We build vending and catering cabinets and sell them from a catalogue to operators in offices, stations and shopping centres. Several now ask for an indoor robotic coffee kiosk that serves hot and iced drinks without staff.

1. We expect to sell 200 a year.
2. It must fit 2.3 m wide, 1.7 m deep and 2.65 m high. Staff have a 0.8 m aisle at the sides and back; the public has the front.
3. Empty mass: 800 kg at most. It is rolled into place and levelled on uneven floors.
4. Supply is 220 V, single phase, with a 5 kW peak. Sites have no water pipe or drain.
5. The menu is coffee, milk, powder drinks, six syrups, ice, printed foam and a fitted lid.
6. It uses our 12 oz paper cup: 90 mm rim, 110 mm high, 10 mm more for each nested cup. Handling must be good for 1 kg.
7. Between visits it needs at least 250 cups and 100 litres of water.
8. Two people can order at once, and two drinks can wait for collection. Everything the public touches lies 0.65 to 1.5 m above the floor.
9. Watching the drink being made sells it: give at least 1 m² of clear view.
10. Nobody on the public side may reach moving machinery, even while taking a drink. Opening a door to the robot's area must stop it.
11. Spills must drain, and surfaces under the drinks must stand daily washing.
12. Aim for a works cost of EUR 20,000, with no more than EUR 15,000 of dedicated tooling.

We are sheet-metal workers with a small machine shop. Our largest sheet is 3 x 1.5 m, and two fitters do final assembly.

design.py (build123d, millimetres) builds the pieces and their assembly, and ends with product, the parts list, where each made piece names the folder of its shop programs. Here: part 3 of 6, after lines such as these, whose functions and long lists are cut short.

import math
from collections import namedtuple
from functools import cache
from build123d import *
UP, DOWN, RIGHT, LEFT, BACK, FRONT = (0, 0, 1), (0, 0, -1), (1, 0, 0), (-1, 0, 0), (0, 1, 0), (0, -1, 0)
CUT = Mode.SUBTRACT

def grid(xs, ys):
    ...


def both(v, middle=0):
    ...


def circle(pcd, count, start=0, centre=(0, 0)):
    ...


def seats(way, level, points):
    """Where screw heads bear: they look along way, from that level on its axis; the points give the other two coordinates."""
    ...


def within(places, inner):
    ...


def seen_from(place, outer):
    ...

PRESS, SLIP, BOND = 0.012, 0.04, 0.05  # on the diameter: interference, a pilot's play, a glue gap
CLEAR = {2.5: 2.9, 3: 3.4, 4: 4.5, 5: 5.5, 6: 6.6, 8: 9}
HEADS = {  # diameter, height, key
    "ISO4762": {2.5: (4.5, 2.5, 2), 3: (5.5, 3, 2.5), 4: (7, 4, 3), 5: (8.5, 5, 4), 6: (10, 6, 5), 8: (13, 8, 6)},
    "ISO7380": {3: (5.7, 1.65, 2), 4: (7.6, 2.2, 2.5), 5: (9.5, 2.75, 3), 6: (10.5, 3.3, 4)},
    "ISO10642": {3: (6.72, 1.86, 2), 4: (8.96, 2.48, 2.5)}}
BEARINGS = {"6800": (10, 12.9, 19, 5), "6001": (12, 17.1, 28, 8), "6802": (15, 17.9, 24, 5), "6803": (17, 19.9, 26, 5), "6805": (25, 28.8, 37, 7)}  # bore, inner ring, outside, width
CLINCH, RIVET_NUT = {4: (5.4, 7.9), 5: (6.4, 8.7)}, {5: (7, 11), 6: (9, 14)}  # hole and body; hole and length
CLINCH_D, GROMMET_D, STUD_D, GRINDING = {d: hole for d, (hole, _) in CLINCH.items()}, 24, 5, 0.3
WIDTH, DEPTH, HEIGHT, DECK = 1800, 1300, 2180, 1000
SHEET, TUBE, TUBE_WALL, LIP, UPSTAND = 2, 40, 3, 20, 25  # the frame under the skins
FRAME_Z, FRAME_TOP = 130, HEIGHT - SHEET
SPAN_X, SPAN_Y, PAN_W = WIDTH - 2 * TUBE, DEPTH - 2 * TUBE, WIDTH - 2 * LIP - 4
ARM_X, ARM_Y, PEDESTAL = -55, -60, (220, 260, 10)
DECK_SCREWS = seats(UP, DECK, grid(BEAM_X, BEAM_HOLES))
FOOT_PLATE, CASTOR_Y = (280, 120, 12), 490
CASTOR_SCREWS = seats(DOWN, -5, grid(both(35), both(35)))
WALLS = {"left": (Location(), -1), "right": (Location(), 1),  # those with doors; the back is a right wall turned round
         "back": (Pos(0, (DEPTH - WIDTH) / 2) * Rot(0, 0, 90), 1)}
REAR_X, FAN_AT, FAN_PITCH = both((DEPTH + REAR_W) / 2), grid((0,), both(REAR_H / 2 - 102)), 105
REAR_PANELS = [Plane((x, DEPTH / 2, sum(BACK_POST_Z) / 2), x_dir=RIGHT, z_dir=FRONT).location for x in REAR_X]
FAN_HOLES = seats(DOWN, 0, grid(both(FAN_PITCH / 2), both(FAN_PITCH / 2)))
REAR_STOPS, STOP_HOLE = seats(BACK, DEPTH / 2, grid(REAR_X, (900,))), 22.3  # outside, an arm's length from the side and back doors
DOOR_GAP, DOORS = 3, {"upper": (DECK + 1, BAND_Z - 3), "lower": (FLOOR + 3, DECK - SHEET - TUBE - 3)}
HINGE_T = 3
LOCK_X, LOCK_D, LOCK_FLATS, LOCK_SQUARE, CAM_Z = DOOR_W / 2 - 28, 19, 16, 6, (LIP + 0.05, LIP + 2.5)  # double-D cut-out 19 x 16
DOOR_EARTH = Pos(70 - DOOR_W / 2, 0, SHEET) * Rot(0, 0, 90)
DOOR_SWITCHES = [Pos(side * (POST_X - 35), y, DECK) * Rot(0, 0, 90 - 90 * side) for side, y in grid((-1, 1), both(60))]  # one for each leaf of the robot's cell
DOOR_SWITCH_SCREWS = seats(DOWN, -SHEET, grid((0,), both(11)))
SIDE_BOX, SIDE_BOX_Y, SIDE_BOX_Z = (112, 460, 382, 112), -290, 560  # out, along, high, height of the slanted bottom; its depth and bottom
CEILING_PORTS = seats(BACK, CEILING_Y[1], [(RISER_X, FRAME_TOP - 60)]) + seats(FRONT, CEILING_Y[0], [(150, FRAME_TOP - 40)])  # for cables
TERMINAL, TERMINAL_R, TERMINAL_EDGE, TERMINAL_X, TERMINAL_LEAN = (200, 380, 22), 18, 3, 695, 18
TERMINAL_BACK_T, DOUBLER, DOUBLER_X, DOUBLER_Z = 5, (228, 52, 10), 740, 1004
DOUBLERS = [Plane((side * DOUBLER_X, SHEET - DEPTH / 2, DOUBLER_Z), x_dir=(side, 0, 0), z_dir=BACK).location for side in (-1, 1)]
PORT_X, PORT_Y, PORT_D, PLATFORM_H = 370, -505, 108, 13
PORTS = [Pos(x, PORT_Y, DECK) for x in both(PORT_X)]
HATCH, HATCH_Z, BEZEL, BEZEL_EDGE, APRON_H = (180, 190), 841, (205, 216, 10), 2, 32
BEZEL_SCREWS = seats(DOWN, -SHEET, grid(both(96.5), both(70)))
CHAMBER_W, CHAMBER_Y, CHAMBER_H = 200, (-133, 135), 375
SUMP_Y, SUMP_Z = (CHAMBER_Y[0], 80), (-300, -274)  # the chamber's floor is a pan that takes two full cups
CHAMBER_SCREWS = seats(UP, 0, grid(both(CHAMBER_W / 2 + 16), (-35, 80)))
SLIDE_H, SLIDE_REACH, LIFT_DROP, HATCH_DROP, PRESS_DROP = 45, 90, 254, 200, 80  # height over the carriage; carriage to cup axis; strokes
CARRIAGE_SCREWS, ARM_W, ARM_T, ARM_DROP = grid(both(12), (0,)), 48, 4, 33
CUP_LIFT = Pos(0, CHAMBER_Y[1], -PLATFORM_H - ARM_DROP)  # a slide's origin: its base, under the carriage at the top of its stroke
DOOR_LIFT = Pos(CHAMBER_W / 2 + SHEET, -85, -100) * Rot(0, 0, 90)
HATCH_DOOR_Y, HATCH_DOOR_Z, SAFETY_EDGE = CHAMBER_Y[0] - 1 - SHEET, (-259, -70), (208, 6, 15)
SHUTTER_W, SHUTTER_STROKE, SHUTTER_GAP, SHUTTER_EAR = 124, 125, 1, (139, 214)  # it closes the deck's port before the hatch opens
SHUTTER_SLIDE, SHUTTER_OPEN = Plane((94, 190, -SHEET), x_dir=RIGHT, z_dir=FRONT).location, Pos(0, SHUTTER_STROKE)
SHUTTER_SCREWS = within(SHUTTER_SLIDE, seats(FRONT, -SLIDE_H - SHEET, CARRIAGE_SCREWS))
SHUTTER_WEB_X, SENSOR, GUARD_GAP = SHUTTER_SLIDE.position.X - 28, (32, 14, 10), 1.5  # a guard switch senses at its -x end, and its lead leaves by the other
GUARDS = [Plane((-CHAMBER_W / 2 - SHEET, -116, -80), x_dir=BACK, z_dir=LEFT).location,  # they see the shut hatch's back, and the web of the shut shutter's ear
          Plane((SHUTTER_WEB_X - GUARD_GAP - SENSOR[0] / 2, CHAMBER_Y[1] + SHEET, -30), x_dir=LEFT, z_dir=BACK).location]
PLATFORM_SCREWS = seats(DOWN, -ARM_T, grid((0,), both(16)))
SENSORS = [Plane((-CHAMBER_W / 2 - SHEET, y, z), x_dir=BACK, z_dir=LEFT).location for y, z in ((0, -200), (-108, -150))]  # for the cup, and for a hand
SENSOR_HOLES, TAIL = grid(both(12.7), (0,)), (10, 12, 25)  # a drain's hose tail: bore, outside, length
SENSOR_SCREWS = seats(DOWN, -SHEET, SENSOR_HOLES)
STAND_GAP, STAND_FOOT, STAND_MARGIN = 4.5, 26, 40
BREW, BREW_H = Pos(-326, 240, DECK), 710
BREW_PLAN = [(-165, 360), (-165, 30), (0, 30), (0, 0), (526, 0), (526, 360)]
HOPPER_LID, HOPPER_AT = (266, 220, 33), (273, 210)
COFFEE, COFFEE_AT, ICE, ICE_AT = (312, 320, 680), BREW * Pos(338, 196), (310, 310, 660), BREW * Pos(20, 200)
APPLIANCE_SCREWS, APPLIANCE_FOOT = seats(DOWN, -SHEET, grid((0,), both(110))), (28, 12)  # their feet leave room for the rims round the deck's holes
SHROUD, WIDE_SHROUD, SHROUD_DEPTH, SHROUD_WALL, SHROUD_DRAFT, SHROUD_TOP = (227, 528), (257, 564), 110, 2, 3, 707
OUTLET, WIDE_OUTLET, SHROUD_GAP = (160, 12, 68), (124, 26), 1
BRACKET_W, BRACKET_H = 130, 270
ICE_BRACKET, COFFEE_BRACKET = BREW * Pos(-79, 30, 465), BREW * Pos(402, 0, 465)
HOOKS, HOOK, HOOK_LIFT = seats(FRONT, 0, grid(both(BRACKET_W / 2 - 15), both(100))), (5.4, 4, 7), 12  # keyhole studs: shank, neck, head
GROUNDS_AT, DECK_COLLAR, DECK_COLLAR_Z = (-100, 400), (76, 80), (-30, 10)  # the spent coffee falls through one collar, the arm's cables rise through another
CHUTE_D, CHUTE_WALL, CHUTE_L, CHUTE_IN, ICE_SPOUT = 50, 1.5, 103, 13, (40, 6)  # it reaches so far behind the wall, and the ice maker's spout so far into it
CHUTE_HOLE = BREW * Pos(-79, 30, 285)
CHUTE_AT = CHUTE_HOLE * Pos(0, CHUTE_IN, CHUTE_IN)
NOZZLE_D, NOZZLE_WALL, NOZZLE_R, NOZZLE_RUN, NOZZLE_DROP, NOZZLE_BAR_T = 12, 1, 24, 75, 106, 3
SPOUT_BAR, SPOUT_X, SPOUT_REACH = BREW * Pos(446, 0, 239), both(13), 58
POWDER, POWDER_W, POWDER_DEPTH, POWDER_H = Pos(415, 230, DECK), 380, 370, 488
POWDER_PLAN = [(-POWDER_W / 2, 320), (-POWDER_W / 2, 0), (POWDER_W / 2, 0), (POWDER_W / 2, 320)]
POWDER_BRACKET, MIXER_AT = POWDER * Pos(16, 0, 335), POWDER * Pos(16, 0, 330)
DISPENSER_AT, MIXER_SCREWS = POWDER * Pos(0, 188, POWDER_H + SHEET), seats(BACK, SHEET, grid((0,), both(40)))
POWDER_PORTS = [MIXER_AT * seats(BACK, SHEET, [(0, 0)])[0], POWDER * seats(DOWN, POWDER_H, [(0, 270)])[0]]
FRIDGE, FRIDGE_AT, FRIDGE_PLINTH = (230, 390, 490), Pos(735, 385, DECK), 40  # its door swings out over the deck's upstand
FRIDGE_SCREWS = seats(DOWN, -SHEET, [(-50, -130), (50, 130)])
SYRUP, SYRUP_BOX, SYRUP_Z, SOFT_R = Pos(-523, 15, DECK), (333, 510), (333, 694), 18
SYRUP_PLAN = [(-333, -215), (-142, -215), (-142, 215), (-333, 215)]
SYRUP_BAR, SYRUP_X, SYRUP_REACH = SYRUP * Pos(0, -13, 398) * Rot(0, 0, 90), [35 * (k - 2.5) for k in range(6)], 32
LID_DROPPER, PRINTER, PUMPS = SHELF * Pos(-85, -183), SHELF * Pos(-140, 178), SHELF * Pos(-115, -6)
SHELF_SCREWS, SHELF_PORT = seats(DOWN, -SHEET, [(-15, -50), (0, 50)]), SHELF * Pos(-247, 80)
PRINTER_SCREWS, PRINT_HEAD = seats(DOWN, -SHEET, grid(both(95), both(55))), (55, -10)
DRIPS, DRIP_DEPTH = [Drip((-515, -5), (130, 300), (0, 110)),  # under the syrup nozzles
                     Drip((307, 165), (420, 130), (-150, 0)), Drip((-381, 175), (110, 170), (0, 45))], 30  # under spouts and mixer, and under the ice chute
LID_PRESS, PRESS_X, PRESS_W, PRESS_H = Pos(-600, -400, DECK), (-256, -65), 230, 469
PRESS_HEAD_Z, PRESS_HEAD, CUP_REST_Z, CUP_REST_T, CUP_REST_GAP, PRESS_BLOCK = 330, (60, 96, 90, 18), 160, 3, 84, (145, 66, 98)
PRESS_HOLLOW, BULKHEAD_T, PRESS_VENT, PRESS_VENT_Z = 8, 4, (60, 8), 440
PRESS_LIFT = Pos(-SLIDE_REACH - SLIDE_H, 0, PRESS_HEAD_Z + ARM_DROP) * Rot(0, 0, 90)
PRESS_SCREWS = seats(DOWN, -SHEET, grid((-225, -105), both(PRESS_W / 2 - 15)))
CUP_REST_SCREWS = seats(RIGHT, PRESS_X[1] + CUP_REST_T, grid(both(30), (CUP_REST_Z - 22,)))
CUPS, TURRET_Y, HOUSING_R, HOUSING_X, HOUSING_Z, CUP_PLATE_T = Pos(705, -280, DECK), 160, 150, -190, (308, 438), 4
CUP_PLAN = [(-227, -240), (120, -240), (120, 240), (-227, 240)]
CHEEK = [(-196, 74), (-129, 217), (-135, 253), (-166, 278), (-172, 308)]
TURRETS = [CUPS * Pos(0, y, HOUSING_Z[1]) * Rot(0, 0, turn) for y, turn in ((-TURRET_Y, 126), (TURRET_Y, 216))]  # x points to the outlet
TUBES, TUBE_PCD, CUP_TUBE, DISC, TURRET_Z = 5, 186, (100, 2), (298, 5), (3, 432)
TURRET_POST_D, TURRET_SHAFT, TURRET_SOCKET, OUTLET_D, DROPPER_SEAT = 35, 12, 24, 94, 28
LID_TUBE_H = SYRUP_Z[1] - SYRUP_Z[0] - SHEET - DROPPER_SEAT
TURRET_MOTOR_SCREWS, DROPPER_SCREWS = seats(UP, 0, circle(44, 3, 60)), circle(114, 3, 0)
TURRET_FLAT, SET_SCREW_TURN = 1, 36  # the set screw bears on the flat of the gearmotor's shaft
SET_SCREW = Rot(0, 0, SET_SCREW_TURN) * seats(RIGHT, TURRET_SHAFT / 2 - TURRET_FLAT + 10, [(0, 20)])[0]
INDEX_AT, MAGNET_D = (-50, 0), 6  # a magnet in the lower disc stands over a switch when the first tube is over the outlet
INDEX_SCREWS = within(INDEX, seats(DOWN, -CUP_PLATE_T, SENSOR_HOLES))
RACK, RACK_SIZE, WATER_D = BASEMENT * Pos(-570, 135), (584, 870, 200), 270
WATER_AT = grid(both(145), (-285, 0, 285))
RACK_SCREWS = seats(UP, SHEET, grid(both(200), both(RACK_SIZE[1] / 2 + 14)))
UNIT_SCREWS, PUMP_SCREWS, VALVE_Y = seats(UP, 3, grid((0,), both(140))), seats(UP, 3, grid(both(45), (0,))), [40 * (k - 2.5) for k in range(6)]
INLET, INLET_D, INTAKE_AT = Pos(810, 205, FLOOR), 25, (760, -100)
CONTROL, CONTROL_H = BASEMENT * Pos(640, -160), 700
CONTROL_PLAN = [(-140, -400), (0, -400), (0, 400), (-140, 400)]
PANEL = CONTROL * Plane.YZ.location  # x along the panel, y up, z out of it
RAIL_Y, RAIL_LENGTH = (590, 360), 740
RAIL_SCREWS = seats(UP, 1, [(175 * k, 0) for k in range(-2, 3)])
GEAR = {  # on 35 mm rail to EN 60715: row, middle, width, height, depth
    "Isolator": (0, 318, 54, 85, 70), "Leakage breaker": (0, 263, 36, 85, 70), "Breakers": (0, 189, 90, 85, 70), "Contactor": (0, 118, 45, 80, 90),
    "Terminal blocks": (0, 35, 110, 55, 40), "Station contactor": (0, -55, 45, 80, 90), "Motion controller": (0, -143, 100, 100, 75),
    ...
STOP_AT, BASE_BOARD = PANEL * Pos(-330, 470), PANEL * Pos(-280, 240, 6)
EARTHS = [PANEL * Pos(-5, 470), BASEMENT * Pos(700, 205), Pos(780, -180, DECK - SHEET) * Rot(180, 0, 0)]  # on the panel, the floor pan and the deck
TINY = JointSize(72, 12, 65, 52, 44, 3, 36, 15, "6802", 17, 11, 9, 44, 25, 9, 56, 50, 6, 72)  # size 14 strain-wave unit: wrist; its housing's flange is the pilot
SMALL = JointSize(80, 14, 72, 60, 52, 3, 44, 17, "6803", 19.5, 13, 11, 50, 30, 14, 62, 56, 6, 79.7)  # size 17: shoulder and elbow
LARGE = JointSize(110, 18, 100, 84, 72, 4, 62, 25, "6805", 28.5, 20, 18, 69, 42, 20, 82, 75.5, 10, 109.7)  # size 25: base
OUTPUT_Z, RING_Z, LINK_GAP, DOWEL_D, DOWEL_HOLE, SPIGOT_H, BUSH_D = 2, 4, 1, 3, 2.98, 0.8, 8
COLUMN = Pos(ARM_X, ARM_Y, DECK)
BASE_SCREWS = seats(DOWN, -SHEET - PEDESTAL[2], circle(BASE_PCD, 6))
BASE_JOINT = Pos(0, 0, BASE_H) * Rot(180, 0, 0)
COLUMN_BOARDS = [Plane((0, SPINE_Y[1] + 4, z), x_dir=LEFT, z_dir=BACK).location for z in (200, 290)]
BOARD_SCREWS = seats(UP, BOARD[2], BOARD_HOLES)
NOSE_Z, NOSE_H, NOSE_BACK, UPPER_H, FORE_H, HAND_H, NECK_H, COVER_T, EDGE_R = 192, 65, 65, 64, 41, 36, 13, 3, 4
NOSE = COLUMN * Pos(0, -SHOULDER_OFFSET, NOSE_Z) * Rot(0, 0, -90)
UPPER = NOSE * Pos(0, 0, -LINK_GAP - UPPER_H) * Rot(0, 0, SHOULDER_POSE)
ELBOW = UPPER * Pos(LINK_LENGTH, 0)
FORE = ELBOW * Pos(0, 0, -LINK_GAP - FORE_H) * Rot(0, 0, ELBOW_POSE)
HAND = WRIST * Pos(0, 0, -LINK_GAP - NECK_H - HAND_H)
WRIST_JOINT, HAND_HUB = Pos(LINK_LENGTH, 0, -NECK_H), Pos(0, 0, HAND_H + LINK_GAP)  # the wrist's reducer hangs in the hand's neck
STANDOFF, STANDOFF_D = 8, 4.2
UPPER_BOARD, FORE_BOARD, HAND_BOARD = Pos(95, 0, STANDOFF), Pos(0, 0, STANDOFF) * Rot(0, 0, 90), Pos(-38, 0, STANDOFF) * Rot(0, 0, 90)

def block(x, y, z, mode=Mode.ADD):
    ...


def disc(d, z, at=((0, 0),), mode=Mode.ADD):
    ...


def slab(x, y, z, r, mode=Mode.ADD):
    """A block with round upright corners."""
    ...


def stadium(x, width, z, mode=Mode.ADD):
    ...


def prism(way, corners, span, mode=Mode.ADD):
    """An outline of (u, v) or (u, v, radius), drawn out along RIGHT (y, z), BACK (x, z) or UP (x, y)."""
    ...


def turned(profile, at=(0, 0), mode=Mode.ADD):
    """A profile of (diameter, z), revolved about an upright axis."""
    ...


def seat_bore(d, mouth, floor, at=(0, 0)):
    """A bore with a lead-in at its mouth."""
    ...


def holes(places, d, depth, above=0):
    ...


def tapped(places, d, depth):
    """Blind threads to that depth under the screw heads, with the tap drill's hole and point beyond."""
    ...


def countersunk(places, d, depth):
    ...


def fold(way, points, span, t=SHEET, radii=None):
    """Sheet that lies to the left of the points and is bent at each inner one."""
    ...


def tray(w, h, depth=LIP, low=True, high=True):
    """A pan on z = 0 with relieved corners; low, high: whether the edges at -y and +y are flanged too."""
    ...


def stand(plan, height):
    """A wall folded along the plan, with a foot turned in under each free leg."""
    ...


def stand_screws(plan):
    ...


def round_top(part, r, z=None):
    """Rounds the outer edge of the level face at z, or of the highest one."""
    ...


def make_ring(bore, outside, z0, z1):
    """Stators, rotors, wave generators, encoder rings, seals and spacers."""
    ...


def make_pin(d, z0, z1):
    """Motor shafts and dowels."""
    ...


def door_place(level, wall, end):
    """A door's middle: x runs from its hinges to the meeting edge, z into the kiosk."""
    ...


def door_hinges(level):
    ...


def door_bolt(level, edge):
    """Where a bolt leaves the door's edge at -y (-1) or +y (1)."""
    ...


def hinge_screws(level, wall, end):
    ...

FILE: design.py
# ================================================================ deck and pickup chambers
STAND_SCREWS = {"Brew cabinet": within(BREW, stand_screws(BREW_PLAN)), "Powder stand": within(POWDER, stand_screws(POWDER_PLAN)),
                "Syrup stand": within(SYRUP, stand_screws(SYRUP_PLAN)),
                "Cup stand": within(CUPS, stand_screws(CUP_PLAN)), "Press body": within(LID_PRESS, PRESS_SCREWS)}
SHUTTER_SLIDES = within(PORTS, [SHUTTER_SLIDE])


def deck_screws():
    """Every screw that passes up or down through the deck, by size."""
    return {4: within(PORTS, CHAMBER_SCREWS) + within(DOOR_SWITCHES, DOOR_SWITCH_SCREWS),
            5: sum(STAND_SCREWS.values(), DECK_SCREWS) + within(SHUTTER_SLIDES, slide_screws(SHUTTER_STROKE)),
            6: within([COFFEE_AT, ICE_AT], APPLIANCE_SCREWS) + within(FRIDGE_AT, FRIDGE_SCREWS), 8: within(COLUMN, BASE_SCREWS)}


DECK_HOLES = {"coffee": (-60, 500), "ice": (-380, 500), "fridge": (735, 520), "powder": (415, 500), "syrup": (-770, 95), "press": (-790, -352), "cups": (770, -280)}  # cables and hoses
DECK_HOLE_D, COLLAR_HOLES = 60, [GROUNDS_AT, (ARM_X, ARM_Y)]


def make_deck():
    with BuildPart() as deck:
        tray(PAN_W, SPAN_Y - 8, UPSTAND)
        disc(PORT_D, (0, SHEET), grid(both(PORT_X), (PORT_Y,)), CUT)
        disc(DECK_HOLE_D, (0, SHEET), DECK_HOLES.values(), CUT)
        disc(DECK_COLLAR[1] + 0.2, (0, SHEET), COLLAR_HOLES, CUT)
        for d, places in ((10, DOOR_SWITCHES), (STUD_D, EARTHS[2:])):
            holes(seen_from(Pos(0, 0, DECK - SHEET), places), d, SHEET)
        for (x, y), (w, length), _ in DRIPS:
            slab(both(w / 2 - 3, x), both(length / 2 - 3, y), (0, SHEET), 6, CUT)
        for d, screws in deck_screws().items():
            holes(seen_from(Pos(0, 0, DECK - SHEET), screws), CLEAR[d], 15)
    return deck.part


def make_drip_pan(drip):
    with BuildPart() as pan:
        tray(*drip.size, DRIP_DEPTH)  # its corners and those of the deck are welded shut, and drawn open
        disc(TAIL[0], (0, SHEET), [drip.drain], CUT)
    return pan.part


def make_drip_grate(drip):
    w, length = drip.size
    columns = round(w / 130)
    with BuildPart() as grate:
        slab(both(w / 2 + 5), both(length / 2 + 5), (0, SHEET), 8)
        with BuildSketch():
            with GridLocations(w / columns, 14, columns, (length - 10) // 14):
                SlotOverall(w / columns - 10, 7)
        extrude(amount=SHEET, mode=CUT)
    return grate.part


def make_deck_collar():
    return make_ring(*DECK_COLLAR, *DECK_COLLAR_Z)


@cache
def make_port_ring():
    return make_ring(PORT_D, PORT_D + 16, 0, SHEET)


@cache
def make_drain_tail():
    return make_ring(*TAIL[:2], -TAIL[2], 0)


def slide_screws(stroke, wall=SHEET):
    return seats(BACK, wall, grid((0,), (0, -stroke)))


@cache
def make_chamber():
    x, (front, back) = CHAMBER_W / 2 + SHEET, CHAMBER_Y
    with BuildPart() as chamber:
        fold(UP, [(x, front), (x, back + SHEET), (-x, back + SHEET), (-x, front)], (-CHAMBER_H, -SHEET - 4.5), radii=[16, 16])
        for s in (-1, 1):
            fold(BACK, [(s * (x + 24), -SHEET), (s * (x - SHEET), -SHEET), (s * (x - SHEET), -30)][::s], (-55, 100))
        block(both(x), (front, -60), (-SHEET - TUBE - 3, 0), CUT)  # room for the deck's front rail
        holes(CHAMBER_SCREWS, CLINCH_D[4], 2 * SHEET)
        holes(within([CUP_LIFT, DOOR_LIFT], slide_screws(LIFT_DROP)), CLEAR[5], SHEET)
        holes(within(SENSORS + GUARDS, SENSOR_SCREWS), CLEAR[3], SHEET)
        holes(SENSORS, 8, SHEET)
    return chamber.part


@cache
def make_chamber_floor():
    with BuildPart() as floor:
        tray(CHAMBER_W, SUMP_Y[1] - SUMP_Y[0], SUMP_Z[1] - SUMP_Z[0])  # its corners are welded shut, and drawn open
        disc(TAIL[0], (0, SHEET), [(0, -sum(SUMP_Y) / 2)], CUT)  # drain
    return floor.part


@cache
def make_slide(stroke):
    """A bought lead-screw slide with its stepper below; the carriage stands at the top, at z = 0."""
    low, high = -stroke - 27, 27
    with BuildPart() as slide:
        block(both(20), (-30, 0), (low, high))
        for x in both(20):
            block(both(3, x), (-24, -20), (low, high), CUT)
        for z in ((low - 12, low), (high, high + 12)):
            block(both(20), (-42, 0), z)
        slab(both(20), (-42, 0), (low - 62, low - 12), 5)
        holes(slide_screws(stroke), 5, 12)
    return slide.part


@cache
def make_slide_carriage():
    with BuildPart() as carriage:
        block(both(24), (-SLIDE_H, -18), both(25))
        block(both(20.05), (-30.05, 0), both(25), CUT)
        for x in both(20):
            block(both(2.95, x), (-23.95, -20.05), both(25))
        holes(seats(FRONT, -SLIDE_H, CARRIAGE_SCREWS), 4, 10)
    return carriage.part


@cache
def make_slide_arm():
    """Its top at z = 0, about the cup's axis. Turned over, it carries the lid press's head."""
    with BuildPart() as arm:
        fold(RIGHT, [(SLIDE_REACH, -ARM_DROP - 14), (SLIDE_REACH, 0), (-26, 0)], both(ARM_W / 2), ARM_T)
        holes(PLATFORM_SCREWS, CLEAR[4], ARM_T)
        holes(seats(BACK, SLIDE_REACH, [(x, z - ARM_DROP) for x, z in CARRIAGE_SCREWS]), CLEAR[4], ARM_T)
    return arm.part


@cache
def make_platform():
    d = PORT_D - 3
    with BuildPart() as platform:
        turned([(0, 0), (d, 0), (d, PLATFORM_H - 1.5), (d - 3, PLATFORM_H), (0, PLATFORM_H)])
        tapped(PLATFORM_SCREWS, 4, 13)
    return platform.part


def door_carriage_screws():
    return within(DOOR_LIFT, seats(FRONT, -SLIDE_H - SHEET, CARRIAGE_SCREWS))


@cache
def make_hatch_door():
    ear = CHAMBER_W / 2 + 2 * SHEET + SLIDE_H
    with BuildPart() as door:
        block(both(CHAMBER_W / 2 + SHEET + SENSOR[2]), (HATCH_DOOR_Y, HATCH_DOOR_Y + SHEET), HATCH_DOOR_Z)  # it covers its guard switch; pushed, it bears on the chamber's walls
        fold(UP, [(0, HATCH_DOOR_Y), (ear, HATCH_DOOR_Y), (ear, DOOR_LIFT.position.Y + 24)], both(30, DOOR_LIFT.position.Z))
        holes(door_carriage_screws(), CLEAR[4], SHEET)
    return door.part


@cache
def make_safety_edge():
    """A soft switch strip along the hatch door's top; its lip lies on the door's face."""
    (length, t, h), back, top = SAFETY_EDGE, HATCH_DOOR_Y + SHEET, HATCH_DOOR_Z[1]
    with BuildPart() as edge:
        prism(RIGHT, [(back - t, top - 8), (HATCH_DOOR_Y, top - 8), (HATCH_DOOR_Y, top), (back, top), (back, top + h, 2.5), (back - t, top + h, 2.5)], both(length / 2))
    return edge.part


@cache
def make_shutter():
    """About the port, which it covers from below; pushed up, it bears on the deck all round."""
    under, x, foot = -2 * SHEET - SHUTTER_GAP, SHUTTER_SLIDE.position.X, -2 * SHEET - SLIDE_H
    with BuildPart() as shutter:
        slab(both(SHUTTER_W / 2), (-SHUTTER_W / 2, SHUTTER_EAR[1]), (under, under + SHEET), 6)
        fold(BACK, [(0, under), (SHUTTER_WEB_X, under), (SHUTTER_WEB_X, foot), (x + 24, foot)], SHUTTER_EAR)
        holes(SHUTTER_SCREWS, CLEAR[4], SHEET)
    return shutter.part


@cache
def make_bezel():
    w, h, t = BEZEL
    with BuildPart() as bezel:
        slab(both(w / 2), both(h / 2), (0, t), 8)
        round_top(bezel, BEZEL_EDGE)
        slab(both(HATCH[0] / 2), both(HATCH[1] / 2), (0, t), 6.5, CUT)
        tapped(BEZEL_SCREWS, 3, 8.8)
    return bezel.part


@cache
def make_hatch_apron():
    """The plate under a bezel, in the bezel's frame."""
    w, h, _ = BEZEL
    with BuildPart() as apron:
        slab(both(w / 2), (-h / 2 - 1 - APRON_H, -h / 2 - 1), (0, SHEET), 3)
    return apron.part


@cache
def make_hatch_lip():
    with BuildPart() as lip:
        prism(UP, [(-80, 0), (-80, -10), (-45, -40, 30), (45, -40, 30), (80, -10), (80, 0)], (0, 10))
    return lip.part


@cache
def make_sensor():
    with BuildPart() as sensor:
        slab(both(SENSOR[0] / 2), both(SENSOR[1] / 2), (0, SENSOR[2]), 2)
        holes(SENSOR_SCREWS, 3, 9)
    return sensor.part


# ================================================================ rear stations
def bar_screws(xs):
    return seats(FRONT, -NOZZLE_BAR_T, grid((xs[0] - 17, xs[-1] + 17), (0,)))


def nozzle_wall(bar, xs):
    """What a wall needs behind a nozzle bar."""
    holes(within(bar, bar_screws(xs)), CLINCH_D[4], 6)
    holes(within(bar, seats(FRONT, -1, grid(xs, (0,)))), NOZZLE_D + 5, 4)


def make_brew_cabinet():
    with BuildPart() as cabinet:
        stand(BREW_PLAN, BREW_H)
        holes(seen_from(BREW, within([ICE_BRACKET, COFFEE_BRACKET], HOOKS)), HOOK[0], SHEET)
        with BuildSketch(Plane(seen_from(BREW, [CHUTE_HOLE * Pos(0, SHEET, SHEET / 2)])[0].position, x_dir=RIGHT, z_dir=FRONT)) as opening:  # the chute passes at 45 degrees
            Ellipse(CHUTE_D / 2 + 0.3, (CHUTE_D * math.sqrt(2) + SHEET) / 2 + 0.3)
        extrude(opening.sketch, SHEET, mode=CUT)
        nozzle_wall(BREW.inverse() * SPOUT_BAR, SPOUT_X)
    return cabinet.part


def make_brew_top():
    with BuildPart() as top:
        prism(UP, [BREW_PLAN[0], *[(x, y, 2 * SHEET) for x, y in BREW_PLAN[1:-1]], BREW_PLAN[-1]], (0, SHEET))
        slab(both(HOPPER_LID[0] / 2 - 15, HOPPER_AT[0]), both(HOPPER_LID[1] / 2 - 15, HOPPER_AT[1]), (0, SHEET), 10, CUT)
    return top.part


def make_hopper_lid():
    with BuildPart() as lid:
        tray(*HOPPER_LID)
    return lid.part


def shroud_form(size, inset, below=0):
    """A shroud's outer body, or with inset the tool that it is formed over."""
    flare = 2 * below * math.tan(math.radians(SHROUD_DRAFT))
    with BuildPart() as form:
        with BuildSketch(Plane.XY.offset(-below)):
            RectangleRounded(size[0] - 2 * inset + flare, size[1] - 2 * inset + flare, 25 - inset + flare / 2)
        extrude(amount=SHROUD_DEPTH - inset + below, taper=SHROUD_DRAFT)
        round_top(form, 10 - inset)
    return form.part


@cache
def make_shroud():
    with BuildPart() as shroud:
        add(shroud_form(SHROUD, 0))
        add(shroud_form(SHROUD, SHROUD_WALL), mode=CUT)
        block(both(OUTLET[0] / 2), both(OUTLET[1], -SHROUD[1] / 2), (-1, OUTLET[2]), CUT)  # the outlet
    return shroud.part


def make_wide_shroud():
    with BuildPart() as shroud:
        add(shroud_form(WIDE_SHROUD, 0))
        add(shroud_form(WIDE_SHROUD, SHROUD_WALL), mode=CUT)
        slab(both(WIDE_OUTLET[0] / 2), both(WIDE_OUTLET[1], -WIDE_SHROUD[1] / 2), (-1, SHROUD_DEPTH), 10, CUT)  # the outlet
    return shroud.part


@cache
def make_shroud_bracket(step):
    x, front = BRACKET_W / 2, SHROUD_WALL - SHROUD_DEPTH - SHROUD_GAP - step
    with BuildPart() as bracket:
        fold(UP, [(-x + 24, 0), (-x, 0), (-x, front), (x, front), (x, 0), (x - 24, 0)], both(BRACKET_H / 2), radii=[SHEET, 16, 16, SHEET])
        with BuildSketch(Plane.XZ):  # keyholes: the shroud is lifted off for cleaning
            for hook in HOOKS:
                with Locations((hook.position.X, hook.position.Z - HOOK_LIFT)):
                    Circle(HOOK[2] / 2 + 0.5)
                with Locations((hook.position.X, hook.position.Z - HOOK_LIFT / 2 - 0.25)):
                    SlotCenterToCenter(HOOK_LIFT, HOOK[1] + 0.5, rotation=90)
        extrude(amount=SHEET, mode=CUT)
    return bracket.part


@cache
def make_hook():
    shank, neck, head = HOOK
    with BuildPart() as stud:
        turned([(0, -SHEET), (shank, -SHEET), (shank, 0), (neck, 0), (neck, SHEET + 0.4), (head, SHEET + 0.4), (head, SHEET + 2), (0, SHEET + 2)])
    return stud.part


def make_ice_chute():
    """Along z; its mitred end lies behind the cabinet's wall, so that the ice touches only stainless steel."""
    with BuildPart() as chute:
        disc(CHUTE_D, (-CHUTE_D, CHUTE_L))
        disc(CHUTE_D - 2 * CHUTE_WALL, (-CHUTE_D, CHUTE_L), mode=CUT)
        split(bisect_by=Plane((0, 0, 0), z_dir=(0, 1, 1)))
    return chute.part


@cache
def make_nozzle():
    """From its hose end toward -y, then down."""
    with BuildPart() as nozzle:
        with BuildLine() as path:
            FilletPolyline((0, NOZZLE_RUN, 0), (0, 0, 0), (0, 0, -NOZZLE_DROP), radius=NOZZLE_R)
        with BuildSketch(Plane.XY.offset(-NOZZLE_DROP)):
            Circle(NOZZLE_D / 2)
            Circle(NOZZLE_D / 2 - NOZZLE_WALL, mode=CUT)
        sweep(path=path.wire())
    return nozzle.part


def make_hose_bush(hose):
    return make_ring(hose[1], NOZZLE_D - 2 * NOZZLE_WALL + 0.3, -NOZZLE_DROP, 12 - NOZZLE_DROP)


def make_nozzle_bar(xs):
    with BuildPart() as bar:
        prism(BACK, [(xs[0] - 26, -14, 4), (xs[-1] + 26, -14, 4), (xs[-1] + 26, 14, 4), (xs[0] - 26, 14, 4)], (-NOZZLE_BAR_T, 0))
        holes(seats(BACK, 0, grid(xs, (0,))), NOZZLE_D + 0.2, NOZZLE_BAR_T)
        holes(bar_screws(xs), CLEAR[4], NOZZLE_BAR_T)
    return bar.part


def appliance_feet(corners, screws):
    """One under each corner, and one round each screw."""
    disc(APPLIANCE_FOOT[0], (0, APPLIANCE_FOOT[1]), corners + [(p.position.X, p.position.Y) for p in screws])
    holes(screws, 6, 14)


def make_coffee_machine():
    w, d, h = COFFEE
    with BuildPart() as machine:
        slab(both(w / 2), (-d / 2 + 20, d / 2), (APPLIANCE_FOOT[1], h - 130), 12)
        holes(seen_from(COFFEE_AT, seats(DOWN, DECK, [GROUNDS_AT])), DECK_COLLAR[0] - 6, 100)
        for x in (-100, 4):  # two bean hoppers
            slab(both(50, x), both(88, 14), (h - 130, h), 20)
        appliance_feet(grid(both(w / 2 - 26), (-115, 135)), APPLIANCE_SCREWS)
    return machine.part


def make_ice_maker():
    w, d, h = ICE
    with BuildPart() as machine:
        slab(both(w / 2), both(d / 2), (APPLIANCE_FOOT[1], h), 12)
        for z in range(440, 620, 30):  # condenser louvres
            block(both(100), (d / 2 - 4, d / 2), (z, z + 12), CUT)
        spout = seen_from(ICE_AT, within(CHUTE_AT, seats(FRONT, -ICE_SPOUT[1], [(0, -ICE_SPOUT[1] / 2)])))
        with Locations(*spout):
            Cylinder(ICE_SPOUT[0] / 2, 20, align=(Align.CENTER, Align.CENTER, Align.MAX))
        holes(spout, ICE_SPOUT[0] - 3, 60)
        appliance_feet(grid(both(w / 2 - 26), both(d / 2 - 26)), APPLIANCE_SCREWS)
    return machine.part


def make_milk_fridge():
    w, d, h = FRIDGE
    with BuildPart() as fridge:
        slab((-w / 2, w / 2 - 32), both(d / 2), (APPLIANCE_FOOT[1], h), 6)
        slab((w / 2 - 34, w / 2 - 12), both(d / 2 - 3), (FRIDGE_PLINTH, h - 3), 4)  # door
        slab((w / 2 - 16, w / 2), both(7, 35 - d / 2), (130, 370), 3)  # handle
        for z in (FRIDGE_PLINTH + 50, h - 50):
            disc(12, both(18, z), [(w / 2 - 12, d / 2 - 14)])  # hinges
        appliance_feet(grid((20 - w / 2, w / 2 - 52), both(d / 2 - 20)), FRIDGE_SCREWS)
    return fridge.part


def make_powder_stand():
    with BuildPart() as cabinet:
        stand(POWDER_PLAN, POWDER_H)
        holes(seen_from(POWDER, within(POWDER_BRACKET, HOOKS)), HOOK[0], SHEET)
        holes(seen_from(POWDER, within(MIXER_AT, MIXER_SCREWS)), CLEAR[4], SHEET)
        holes(seen_from(POWDER, POWDER_PORTS[:1]), GROMMET_D, SHEET)
    return cabinet.part


def make_powder_top():
    with BuildPart() as top:
        slab(both(POWDER_W / 2), (0, POWDER_DEPTH), (0, SHEET), 2 * SHEET)
        holes(seen_from(POWDER * Pos(0, 0, POWDER_H), within(DISPENSER_AT, APPLIANCE_SCREWS)), CLEAR[6], SHEET)
        holes(seen_from(POWDER * Pos(0, 0, POWDER_H), POWDER_PORTS[1:]), GROMMET_D, SHEET)
    return top.part


def make_powder_dispenser():
    with BuildPart() as dispenser:
        slab(both(182), both(178), (0, 30), 8)
        for x, y in grid((-135, -45, 45, 135), both(89)):  # eight canisters with their lids
            slab(both(42, x), both(85, y), (30, 148), 8)
            slab(both(44, x), both(87, y), (148, 160), 10)
        slab(both(24, 16), (-268, -170), (0, 26), 8)  # the augers' common outlet
        holes(APPLIANCE_SCREWS, 6, 14)
    return dispenser.part


def make_mixer():
    with BuildPart() as mixer:
        block(both(25), (-30, 0), both(55))
        turned([(0, -182), (16, -182), (16, -80), (40, -50), (40, -10), (70, 30), (70, 130), (0, 130)], (0, -58))
        turned([(0, -182), (12, -182), (12, 0), (64, 40), (64, 130), (0, 130)], (0, -58), CUT)
        holes(MIXER_SCREWS, 4, 12)
    return mixer.part


# ================================================================ left stations
def dropper_screws(place, level):
    return within(place, seats(UP if level >= 0 else DOWN, level, DROPPER_SCREWS))


def make_syrup_cabinet():
    (depth, length), (low, high) = SYRUP_BOX, SYRUP_Z
    with BuildPart() as cabinet:
        fold(BACK, [(-depth, low), (0, low), (0, high), (-depth, high)], both(length / 2 - SHEET), radii=[SOFT_R] * 2)
        nozzle_wall(SYRUP.inverse() * SYRUP_BAR, SYRUP_X)
        holes(seen_from(SYRUP, dropper_screws(LID_DROPPER, -SHEET) + within(PRINTER, PRINTER_SCREWS) + within(PUMPS, SHELF_SCREWS)), CLEAR[4], SHEET)
        holes(seen_from(SYRUP, [LID_DROPPER, PRINTER * Pos(PRINT_HEAD)]), OUTLET_D, SHEET)
        holes(seen_from(SYRUP, [SHELF_PORT]), GROMMET_D, SHEET)
        holes(seen_from(SYRUP, [LID_DROPPER * Pos(0, 0, DROPPER_SEAT + LID_TUBE_H)]), CUP_TUBE[0] + 1, SHEET)
    return cabinet.part


@cache
def make_syrup_end():
    (depth, _), (low, high) = SYRUP_BOX, SYRUP_Z
    with BuildPart() as end:
        prism(BACK, [(-depth, low), (0, low, SOFT_R + SHEET), (0, high, SOFT_R + SHEET), (-depth, high)], both(SHEET / 2))
    return end.part


def make_syrup_stand():
    with BuildPart() as cabinet:
        stand(SYRUP_PLAN, SYRUP_Z[0])
    return cabinet.part


@cache
def make_dropper():
    """A bought ring that parts one cup or lid from its stack; z = 0 is its mounting face, and its far side has a socket for a tube."""
    with BuildPart() as dropper:
        turned([(OUTLET_D - 2, 0), (126, 0), (126, 40), (CUP_TUBE[0] + 0.3, 40), (CUP_TUBE[0] + 0.3, DROPPER_SEAT), (OUTLET_D - 2, DROPPER_SEAT)])
        holes(seats(DOWN, 0, DROPPER_SCREWS), 4, 12)
    return dropper.part


@cache
def make_clear_tube(length):
    return make_ring(CUP_TUBE[0] - 2 * CUP_TUBE[1], CUP_TUBE[0], 0, length)


def make_dust_cap():
    bore = CUP_TUBE[0] - 2 * CUP_TUBE[1]
    with BuildPart() as cap:
        turned([(0, 2), (bore + 12, 2), (bore + 12, 0), (bore - 0.5, 0), (bore - 0.5, -10), (bore - 3.5, -10), (bore - 3.5, 0), (0, 0)])
    return cap.part


def make_printer():
    with BuildPart() as printer:
        slab(both(118), both(70), (0, 200), 14)
        disc(OUTLET_D - 4, (-75, 0), [PRINT_HEAD])  # its head reaches down to the cup, which has to pass under the syrup nozzles
        disc(80, (-75, -63), [PRINT_HEAD], CUT)
        holes(PRINTER_SCREWS, 4, 12)
    return printer.part


def make_pump_bank():
    with BuildPart() as bank:
        slab((-42, 10), both(102), (0, 130), 5)
        for y, z in grid((-66, 0, 66), (36, 96)):
            with Locations(Pos(16, y, z) * Rot(0, 90, 0)):
                Cylinder(24, 14)
        holes(SHELF_SCREWS, 4, 12)
    return bank.part


@cache
def make_vessel(d, h, neck):
    """Bottles, water containers, the waste bucket and the grounds bin."""
    with BuildPart() as vessel:
        shoulder = h - 40 - (d - neck) / 3
        turned([(0, 0), (d - 16, 0), (d, 8), (d, shoulder), (neck, h - 40), (neck, h), (neck - 4, h),
                (neck - 4, h - 41), (d - 3, shoulder - 1), (d - 3, 9), (d - 18, 2), (0, 2)])
    return vessel.part


def make_press_body():
    y = PRESS_W / 2
    with BuildPart() as body:
        fold(RIGHT, [(y - STAND_FOOT, 0), (y, 0), (y, PRESS_H), (-y, PRESS_H), (-y, 0), (-y + STAND_FOOT, 0)],
             (PRESS_X[0], PRESS_X[1] - SHEET), radii=[SHEET, SOFT_R, SOFT_R, SHEET])
        holes(PRESS_SCREWS, CLINCH_D[5], 2 * SHEET)
    return body.part

def make_press_face():
    y, x = PRESS_W / 2, (PRESS_X[1] - SHEET, PRESS_X[1])
    with BuildPart() as face:
        prism(RIGHT, [(-y, 0), (y, 0), (y, PRESS_H, SOFT_R + SHEET), (-y, PRESS_H, SOFT_R + SHEET)], x)
        half, low, high = ARM_W / 2 + 3, PRESS_HEAD_Z - PRESS_DROP - 6, PRESS_HEAD_Z + 80
        prism(RIGHT, [(-half, low, 3), (half, low, 3), (half, high, half - 1), (-half, high, half - 1)], x, CUT)
        with BuildSketch(Plane.YZ.offset(x[0])):
            with Locations((0, PRESS_VENT_Z)):
                SlotOverall(*PRESS_VENT)
        extrude(amount=SHEET, mode=CUT)
        holes(CUP_REST_SCREWS, CLINCH_D[5], 6)
    return face.part


def make_press_bulkhead():
    with BuildPart() as bulkhead:
        block((-SLIDE_REACH - SLIDE_H - BULKHEAD_T, -SLIDE_REACH - SLIDE_H), both(PRESS_W / 2 - SHEET), (230, PRESS_H - 50))
        holes(within(PRESS_LIFT, slide_screws(PRESS_DROP, BULKHEAD_T)), CLEAR[5], BULKHEAD_T)
    return bulkhead.part


def make_press_head():
    """Its top at z = 0; the hollow under it fits the lid."""
    stem, rim, h, rim_h = PRESS_HEAD
    with BuildPart() as head:
        turned([(0, 0), (stem - 4, 0), (stem, -2), (stem, rim_h - h), (rim - 4, rim_h - h), (rim, rim_h - h - 2),
                (rim, -h), (84, -h), (80, PRESS_HOLLOW - h), (0, PRESS_HOLLOW - h)])
        tapped(within(Rot(0, 0, 90) * Rot(0, 180, 0), PLATFORM_SCREWS), 4, 13.5)
    return head.part


def make_cup_rest():
    with BuildPart() as rest:  # a fork under the cup's rim
        fold(BACK, [(36, CUP_REST_Z), (PRESS_X[1], CUP_REST_Z), (PRESS_X[1], CUP_REST_Z - 58)], both(58), CUP_REST_T)
        stadium((0, 60), CUP_REST_GAP, (CUP_REST_Z - CUP_REST_T, CUP_REST_Z), CUT)
        holes(CUP_REST_SCREWS, CLEAR[5], CUP_REST_T)
    return rest.part


@cache
def make_press_block():
    length, w, h = PRESS_BLOCK
    with BuildPart() as cover:
        fold(UP, [(0, -w / 2), (length, -w / 2), (length, w / 2), (0, w / 2)], (0, h - SHEET), radii=[SOFT_R] * 2)
    return cover.part


@cache
def make_press_block_top():
    length, w, h = PRESS_BLOCK
    with BuildPart() as top:
        prism(UP, [(0, -w / 2), (length, -w / 2, SOFT_R + SHEET), (length, w / 2, SOFT_R + SHEET), (0, w / 2)], (h - SHEET, h))
    return top.part


# ================================================================ cup turrets
def make_cup_stand():
    top = HOUSING_Z[1] - CUP_PLATE_T
    with BuildPart() as cabinet:
        stand(CUP_PLAN, top)
        edge = CUP_PLAN[0][0] - 1
        prism(BACK, [(edge, CHEEK[0][1]), *[(x, z, 12) for x, z in CHEEK], (CHEEK[-1][0], top + 1), (edge, top + 1)], both(300), CUT)
    return cabinet.part


def make_cup_skirt():
    y = TURRET_Y + HOUSING_R
    with BuildPart() as skirt:
        fold(UP, [(HOUSING_X + SHEET, -y), (HOUSING_R, -y), (HOUSING_R, y), (HOUSING_X + SHEET, y)],
             (HOUSING_Z[0], HOUSING_Z[1] - CUP_PLATE_T), radii=[HOUSING_R - SHEET] * 2)
    return skirt.part


def make_cup_face():
    with BuildPart() as face:
        block((HOUSING_X, HOUSING_X + SHEET), both(TURRET_Y + HOUSING_R), (HOUSING_Z[0], HOUSING_Z[1] - CUP_PLATE_T))
    return face.part


OUTLETS = [turret * Pos(TUBE_PCD / 2, 0) for turret in TURRETS]


def make_cup_plate():
    y = TURRET_Y + HOUSING_R
    with BuildPart() as plate:
        prism(UP, [(HOUSING_X, -y), (HOUSING_R, -y, HOUSING_R), (HOUSING_R, y, HOUSING_R), (HOUSING_X, y)], (HOUSING_Z[1] - CUP_PLATE_T, HOUSING_Z[1]))
        holes(seen_from(CUPS, OUTLETS), OUTLET_D, CUP_PLATE_T)
        holes(seen_from(CUPS, TURRETS), 22.3, CUP_PLATE_T)
        countersunk(seen_from(CUPS, within(TURRETS, TURRET_MOTOR_SCREWS) + dropper_screws(OUTLETS, 0)), 4, CUP_PLATE_T)
        holes(seen_from(CUPS, within(TURRETS, [Pos(INDEX_AT)])), 2 * MAGNET_D, CUP_PLATE_T)
        countersunk(seen_from(CUPS, within(TURRETS, INDEX_SCREWS)), 3, CUP_PLATE_T)
    return plate.part


@cache
def make_turret_motor():
    with BuildPart() as motor:
        turned([(TURRET_SHAFT + 0.1, -1), (22, -1), (22, -CUP_PLATE_T), (56, -CUP_PLATE_T), (56, -14),
                (42, -14), (42, -118), (0, -118), (0, -30), (TURRET_SHAFT + 0.1, -30)])
        holes(TURRET_MOTOR_SCREWS, 4, 14)
    return motor.part


@cache
def make_turret_shaft():
    low = TURRET_Z[0] + DISC[1]
    with BuildPart() as shaft:
        add(make_pin(TURRET_SHAFT, -30, low + TURRET_SOCKET))
        block((TURRET_SHAFT / 2 - TURRET_FLAT, TURRET_SHAFT), both(TURRET_SHAFT), (low, low + TURRET_SOCKET), CUT)
    return shaft.part


@cache
def make_turret_disc():
    with BuildPart() as plate:
        disc(DISC[0], (0, DISC[1]))
        disc(CUP_TUBE[0] + 0.2, (0, DISC[1]), circle(TUBE_PCD, TUBES), CUT)
        disc(TURRET_SHAFT + 0.5, (0, DISC[1]), mode=CUT)
        disc(MAGNET_D + 0.2, (0, DISC[1]), [INDEX_AT], CUT)
        countersunk(seats(UP, DISC[1], circle(24, 3)), 4, DISC[1])
    return plate.part


def turret_discs():
    """The lower disc lies face down."""
    return [Pos(0, 0, TURRET_Z[0] + DISC[1]) * Rot(180, 0, 0), Pos(0, 0, TURRET_Z[1] - DISC[1])]


def disc_screws():
    return within(turret_discs(), seats(UP, DISC[1], circle(24, 3)))


@cache
def make_turret_post():
    low, high = TURRET_Z[0] + DISC[1], TURRET_Z[1] - DISC[1]
    with BuildPart() as post:
        disc(TURRET_POST_D, (low, high))
        seat_bore(TURRET_SHAFT + SLIP, low, low + TURRET_SOCKET)
        tapped(disc_screws(), 4, 13.5)
        tapped(seats(UP, high, [(0, 0)]), 6, 12)
        holes([SET_SCREW], 5, 12, 3)
    return post.part


@cache
def make_turret_lid():
    with BuildPart() as lid:
        disc(DISC[0], (0, COVER_T))
        disc(CLEAR[6], (0, COVER_T), mode=CUT)
    return lid.part


@cache
def make_thumb_screw():
    with BuildPart() as screw:
        turned([(0, -16), (6, -16), (6, 0), (24, 0), (24, 5), (0, 5)])
    return screw.part


# ================================================================ lower cabinet
def make_water_rack():
    w, length, h = RACK_SIZE
    with BuildPart() as rack:
        fold(RIGHT, [(length / 2 + 26, SHEET), (length / 2, SHEET), (length / 2, h), (-length / 2, h), (-length / 2, SHEET), (-length / 2 - 26, SHEET)], both(w / 2))
        disc(WATER_D + 3, (h - SHEET, h), WATER_AT, CUT)
        holes(RACK_SCREWS, CLEAR[5], SHEET)
    return rack.part


def make_tank():
    with BuildPart() as tank:
        slab(both(75), both(100), (0, 200), 20)
        slab(both(73), both(98), (2, 198), 18, CUT)
        disc(60, (200, 220))
        disc(54, (190, 220), mode=CUT)
    return tank.part


def make_heater():
    with BuildPart() as heater:
        slab(both(100), both(155), (0, 3), 6)
        slab(both(100), (-120, 30), (3, 380), 10)
        disc(80, (3, 330), grid(both(48), (80,)))  # filter cartridges
        holes(UNIT_SCREWS, CLEAR[5], 3)
    return heater.part


def make_valve_bank():
    with BuildPart() as bank:
        slab(both(15), both(150), (0, 3), 6)
        block(both(15), both(125), (3, 45))
        with Locations(*[Pos(30, y, 26) * Rot(0, 90, 0) for y in VALVE_Y]):  # coils
            Cylinder(15, 32)
        holes(UNIT_SCREWS, CLEAR[5], 3)
    return bank.part


@cache
def make_water_pump():
    with BuildPart() as pump:
        slab(both(55), both(40), (0, 3), 6)
        block(both(25), both(40), (3, 20))
        with Locations(Pos(0, 0, 48) * Rot(90, 0, 0)):
            Cylinder(35, 170)
        holes(PUMP_SCREWS, CLEAR[5], 3)
    return pump.part


def make_control_panel():
    with BuildPart() as panel:
        stand(CONTROL_PLAN, CONTROL_H)
        holes(seen_from(CONTROL, within([PANEL * Pos(0, y) for y in RAIL_Y], RAIL_SCREWS)), CLINCH_D[5], 4)
        holes(seen_from(CONTROL, EARTHS[:1]), STUD_D, SHEET)
        holes(seen_from(CONTROL, within(BASE_BOARD, BOARD_SCREWS)), STANDOFF_D, 10)
        holes(seen_from(CONTROL, [STOP_AT]), STOP_HOLE, SHEET)
    return panel.part


@cache
def make_din_rail():
    with BuildPart() as rail:
        prism(RIGHT, [(-13.5, 0), (13.5, 0), (13.5, 6.5), (17.5, 6.5), (17.5, 7.5), (12.5, 7.5), (12.5, 1), (-12.5, 1),
                      (-12.5, 7.5), (-17.5, 7.5), (-17.5, 6.5), (-13.5, 6.5)], both(RAIL_LENGTH / 2))
        holes(RAIL_SCREWS, CLEAR[5], 1)
    return rail.part


def gear_place(name):
    return PANEL * Pos(GEAR[name][1], RAIL_Y[GEAR[name][0]])


def make_gear(name):
    return make_rail_unit(*GEAR[name][2:])


@cache
def make_rail_unit(w, h, depth):
    """A bought unit that clips onto the rail."""
    with BuildPart() as unit:
        block(both(w / 2), both(h / 2), (4.5, depth - 12))
        block(both(w / 2), both(h / 2 - 14), (depth - 12, depth))
        block(both(w / 2), both(17.5), (6.5, 7.5), CUT)
        block(both(w / 2), both(17), (4.5, 7.5), CUT)
        for s in (-1, 1):  # slits that free its two sprung claws
            block(both(w / 2), both(0.3, s * 17.3), (7, 22), CUT)
            block(both(w / 2), both(0.5, s * 19.3), (4.5, 22), CUT)
    return unit.part


@cache
def make_stop_button():
    with BuildPart() as button:
        turned([(0, -45), (22, -45), (22, 0), (30, 0), (30, 12), (20, 12), (20, 20), (40, 20), (40, 28), (28, 34), (0, 34)])
    return button.part


@cache
def make_earth_lug():
    with BuildPart() as lug:
        disc(10, (0, 0.8))
        block(both(2), (0, 9), (0, 0.8))
        with Locations(Pos(0, 12, 2.8) * Rot(90, 0, 0)):
            Cylinder(2.75, 8)
        disc(5.3, (0, 0.8), mode=CUT)
    return lug.part


@cache
def make_bush(d, flange):
    """A rubber bush for a hole of that diameter; its flange lies on z = 0."""
    with BuildPart() as bush:
        turned([(d - 4, -SHEET), (d + 0.3, -SHEET), (d + 0.3, 0), (d + 8, 0), (d + 8, flange), (d - 4, flange)])
    return bush.part


def make_gland():
    with BuildPart() as gland:
        turned([(14, 11), (INLET_D, 11), (INLET_D, 0), (33, 0), (33, -6), (30, -6), (30, -28), (14, -28)])
    return gland.part


@cache
def make_fan():
    with BuildPart() as fan:  # frame and impeller are drawn as one piece
        slab(both(60), both(60), (0, 25), 6)
        disc(114, (0, 25), mode=CUT)
        disc(44, (0, 25))
        with PolarLocations(38, 7), Locations(Pos(0, 0, 12.5) * Rot(35, 0, 0)):
            Box(40, 30, 1.5)
        holes(FAN_HOLES, 4, 12)
    return fan.part


@cache
def make_castor():
    """With its pad wound down, and the wheel off the floor. Plate, fork, wheel and pad are drawn as one piece"""
    h = FRAME_Z - FOOT_PLATE[2]
    with BuildPart() as castor:
        slab(both(45), both(45), (-5, 0), 8)
        turned([(0, -5), (70, -5), (70, -30), (24, -30), (24, -58), (48, -58), (48, -70), (20, -70), (20, 22 - h), (52, 16 - h), (52, -h), (0, -h)])
        for y in ((-24, -17), (17, 24)):
            prism(BACK, [(10, -24), (-38, -24), (-72, 34 - h, 8), (-40, 34 - h, 8)], y)
        with Locations(Pos(-56, 0, 52 - h) * Rot(90, 0, 0)):
            Cylinder(37.5, 30)
            Cylinder(6, 50)
        holes(CASTOR_SCREWS, CLEAR[8], 5)
    return castor.part


# ================================================================ standard parts
@cache
def make_screw(size):
    standard, rest = size.split(" M")
    d, length = map(float, rest.split("x"))
    head, high, key = HEADS[standard][d] if standard in HEADS else (d, 0, d / 2)
    top = high if standard in ("ISO4762", "ISO7380") else 0
    outline = {"ISO4762": [(d, 0), (head, 0), (head, 0.9 * high), (0.92 * head, high)],
               "ISO7380": [(d, 0), (head, 0), (head, 0.15 * high), (0.8 * head, 0.65 * high), (0.5 * head, high)],
               "ISO10642": [(d, -high), (head, 0)], "ISO4026": [(d, 0)]}[standard]
    with BuildPart() as screw:
        turned([(0, -length), (0.77 * d, -length), (d, 0.12 * d - length), *outline, (0, top)])
        with BuildSketch(Plane.XY.offset(top)):
            RegularPolygon(key / 2, 6, major_radius=False)
        extrude(amount=-0.45 * d, mode=CUT)
    return screw.part


@cache
def make_nut(d, flats, h):
    with BuildPart() as nut:
        with BuildSketch():
            RegularPolygon(flats / 2, 6, major_radius=False)
            Circle(d / 2, mode=CUT)
        extrude(amount=h)
    return nut.part


@cache
def make_clinch_nut(d):
    shank, body = CLINCH[d]
    with BuildPart() as nut:
        turned([(d, -0.9), (shank, -0.9), (shank, 0), (body, 0), (body, 2), (d, 2)])
    return nut.part


def make_rivet_nut(d):
    return make_ring(d, RIVET_NUT[d][0], -RIVET_NUT[d][1], 0)  # drawn without the bulge that setting gives it


@cache
def make_inner_ring(size):
    """With its row of balls, as a rib."""
    bore, shoulder, _, width = BEARINGS[size]
    with BuildPart() as ring:
        add(make_ring(bore, shoulder, 0, width))
        add(make_ring(bore, shoulder + 0.7, *both(0.4, width / 2)))
    return ring.part


@cache
def make_outer_ring(size):
    _, shoulder, outside, width = BEARINGS[size]
    with BuildPart() as ring:
        add(make_ring(shoulder + 0.1, outside, 0, width))
        disc(shoulder + 0.8, both(0.42, width / 2), mode=CUT)  # the balls' groove
    return ring.part


# ================================================================ where things stand
Module = namedtuple("Module", "size place output carrier driven")
MODULES = {"base": Module(LARGE, COLUMN * BASE_JOINT, COLUMN * BASE_JOINT, "frame", "column"),
           "shoulder": Module(SMALL, NOSE, UPPER * Pos(0, 0, UPPER_H + LINK_GAP), "carriage", "upper arm"),
           "elbow": Module(SMALL, ELBOW, FORE * Pos(0, 0, FORE_H + LINK_GAP), "upper arm", "forearm"),
           "wrist": Module(TINY, FORE * WRIST_JOINT, HAND * HAND_HUB, "forearm", "hand")}
BASE_MODULE, ARM_MODULES, WRIST_MODULE = MODULES["base"], [MODULES["shoulder"], MODULES["elbow"]], MODULES["wrist"]
LEAVES = [(level, wall, end) for level in DOORS for wall in WALLS for end in (-1, 1)]  # in pairs: the locking leaf, then the bolted one
DOOR_NAMES = [f"{level} {wall} {(('right', 'left') if wall == 'back' else ('front', 'rear'))[end > 0]} door" for level, wall, end in LEAVES]
DOOR_COPIES = ["Louvred door-1" if (level, wall, end) == ("upper", "back", 1) else f"{level.capitalize()} {'front' if end < 0 else 'rear'} door-{list(WALLS).index(wall) + 1}"
               for level, wall, end in LEAVES]
HINGES = [within(door_place(*leaf), door_hinges(leaf[0])) for leaf in LEAVES]
LOCKS = [door_place(*leaf) * Pos(LOCK_X, 0) for leaf in LEAVES[::2]]
BOLTS = [door_place(level, wall, end) * door_bolt(level, WALLS[wall][1] * (1 if level == "lower" else -1)) for level, wall, end in LEAVES[1::2]]
EARTHED = {k: n for n, k in enumerate((k for k, leaf in enumerate(LEAVES) if leaf[0] == "lower"), len(EARTHS) + 1)}  # a lower leaf, and the number of its earth stud
EARTH_STUDS = EARTHS + [door_place(*LEAVES[k]) * DOOR_EARTH for k in EARTHED]
TARGETED = {k: n for n, k in enumerate((k for k, (level, wall, end) in enumerate(LEAVES) if (wall != "back" if level == "upper" else end < 0)), 1)}  # a leaf with a switch, and the number of its target
RIVET_NUTS = within(DECK_SCREWS, [Pos(0, 0, -SHEET)]) + within([p for leaf in LEAVES for p in hinge_screws(*leaf)], [Pos(0, 0, -HINGE_T)])
PANS = [Pos(*drip.at, DECK - SHEET - DRIP_DEPTH) for drip in DRIPS]
GRATES = [Pos(*drip.at, DECK) for drip in DRIPS]
DRAINS = [pan * Pos(drip.drain) for pan, drip in zip(PANS, DRIPS)] + within(PORTS, [Pos(0, 0, SUMP_Z[0])])
DECK_BUSHES = seats(UP, DECK, DECK_HOLES.values())  # they stand up against spills
STOPS = [STOP_AT, *REAR_STOPS]
GROMMETS = [*within(DOUBLERS, [Pos(TERMINAL_X - DOUBLER_X, 0, DOUBLER[2])]), *POWDER_PORTS, SHELF_PORT, *CEILING_PORTS]
SIDE_BOXES = [Pos(side * WIDTH / 2, SIDE_BOX_Y, SIDE_BOX_Z) * Rot(0, 0, 90 - 90 * side) for side in (-1, 1)]
BOARDS = [BASE_BOARD, *within(COLUMN, COLUMN_BOARDS), UPPER * UPPER_BOARD, FORE * FORE_BOARD, HAND * HAND_BOARD]
SLIDES = within(PORTS, [CUP_LIFT, DOOR_LIFT])
LIFT_ARMS = within(PORTS, [Pos(0, 0, -PLATFORM_H)])
PRESS_ARM = LID_PRESS * Pos(0, 0, PRESS_HEAD_Z) * Rot(0, 0, 90) * Rot(0, 180, 0)
PRESS_BLOCKS = [LID_PRESS * Pos(PRESS_X[1], y) for y in both((PRESS_W - PRESS_BLOCK[1]) / 2)]
FANS = within(REAR_PANELS, [Pos(x, y, SHEET) for x, y in FAN_AT])
DIN_RAILS = [PANEL * Pos(0, y) for y in RAIL_Y]
BRACKETS = [ICE_BRACKET, COFFEE_BRACKET, POWDER_BRACKET]
NOZZLES = within(SYRUP_BAR, [Pos(x, -SYRUP_REACH) for x in SYRUP_X]) + within(SPOUT_BAR, [Pos(x, -SPOUT_REACH) for x in SPOUT_X])
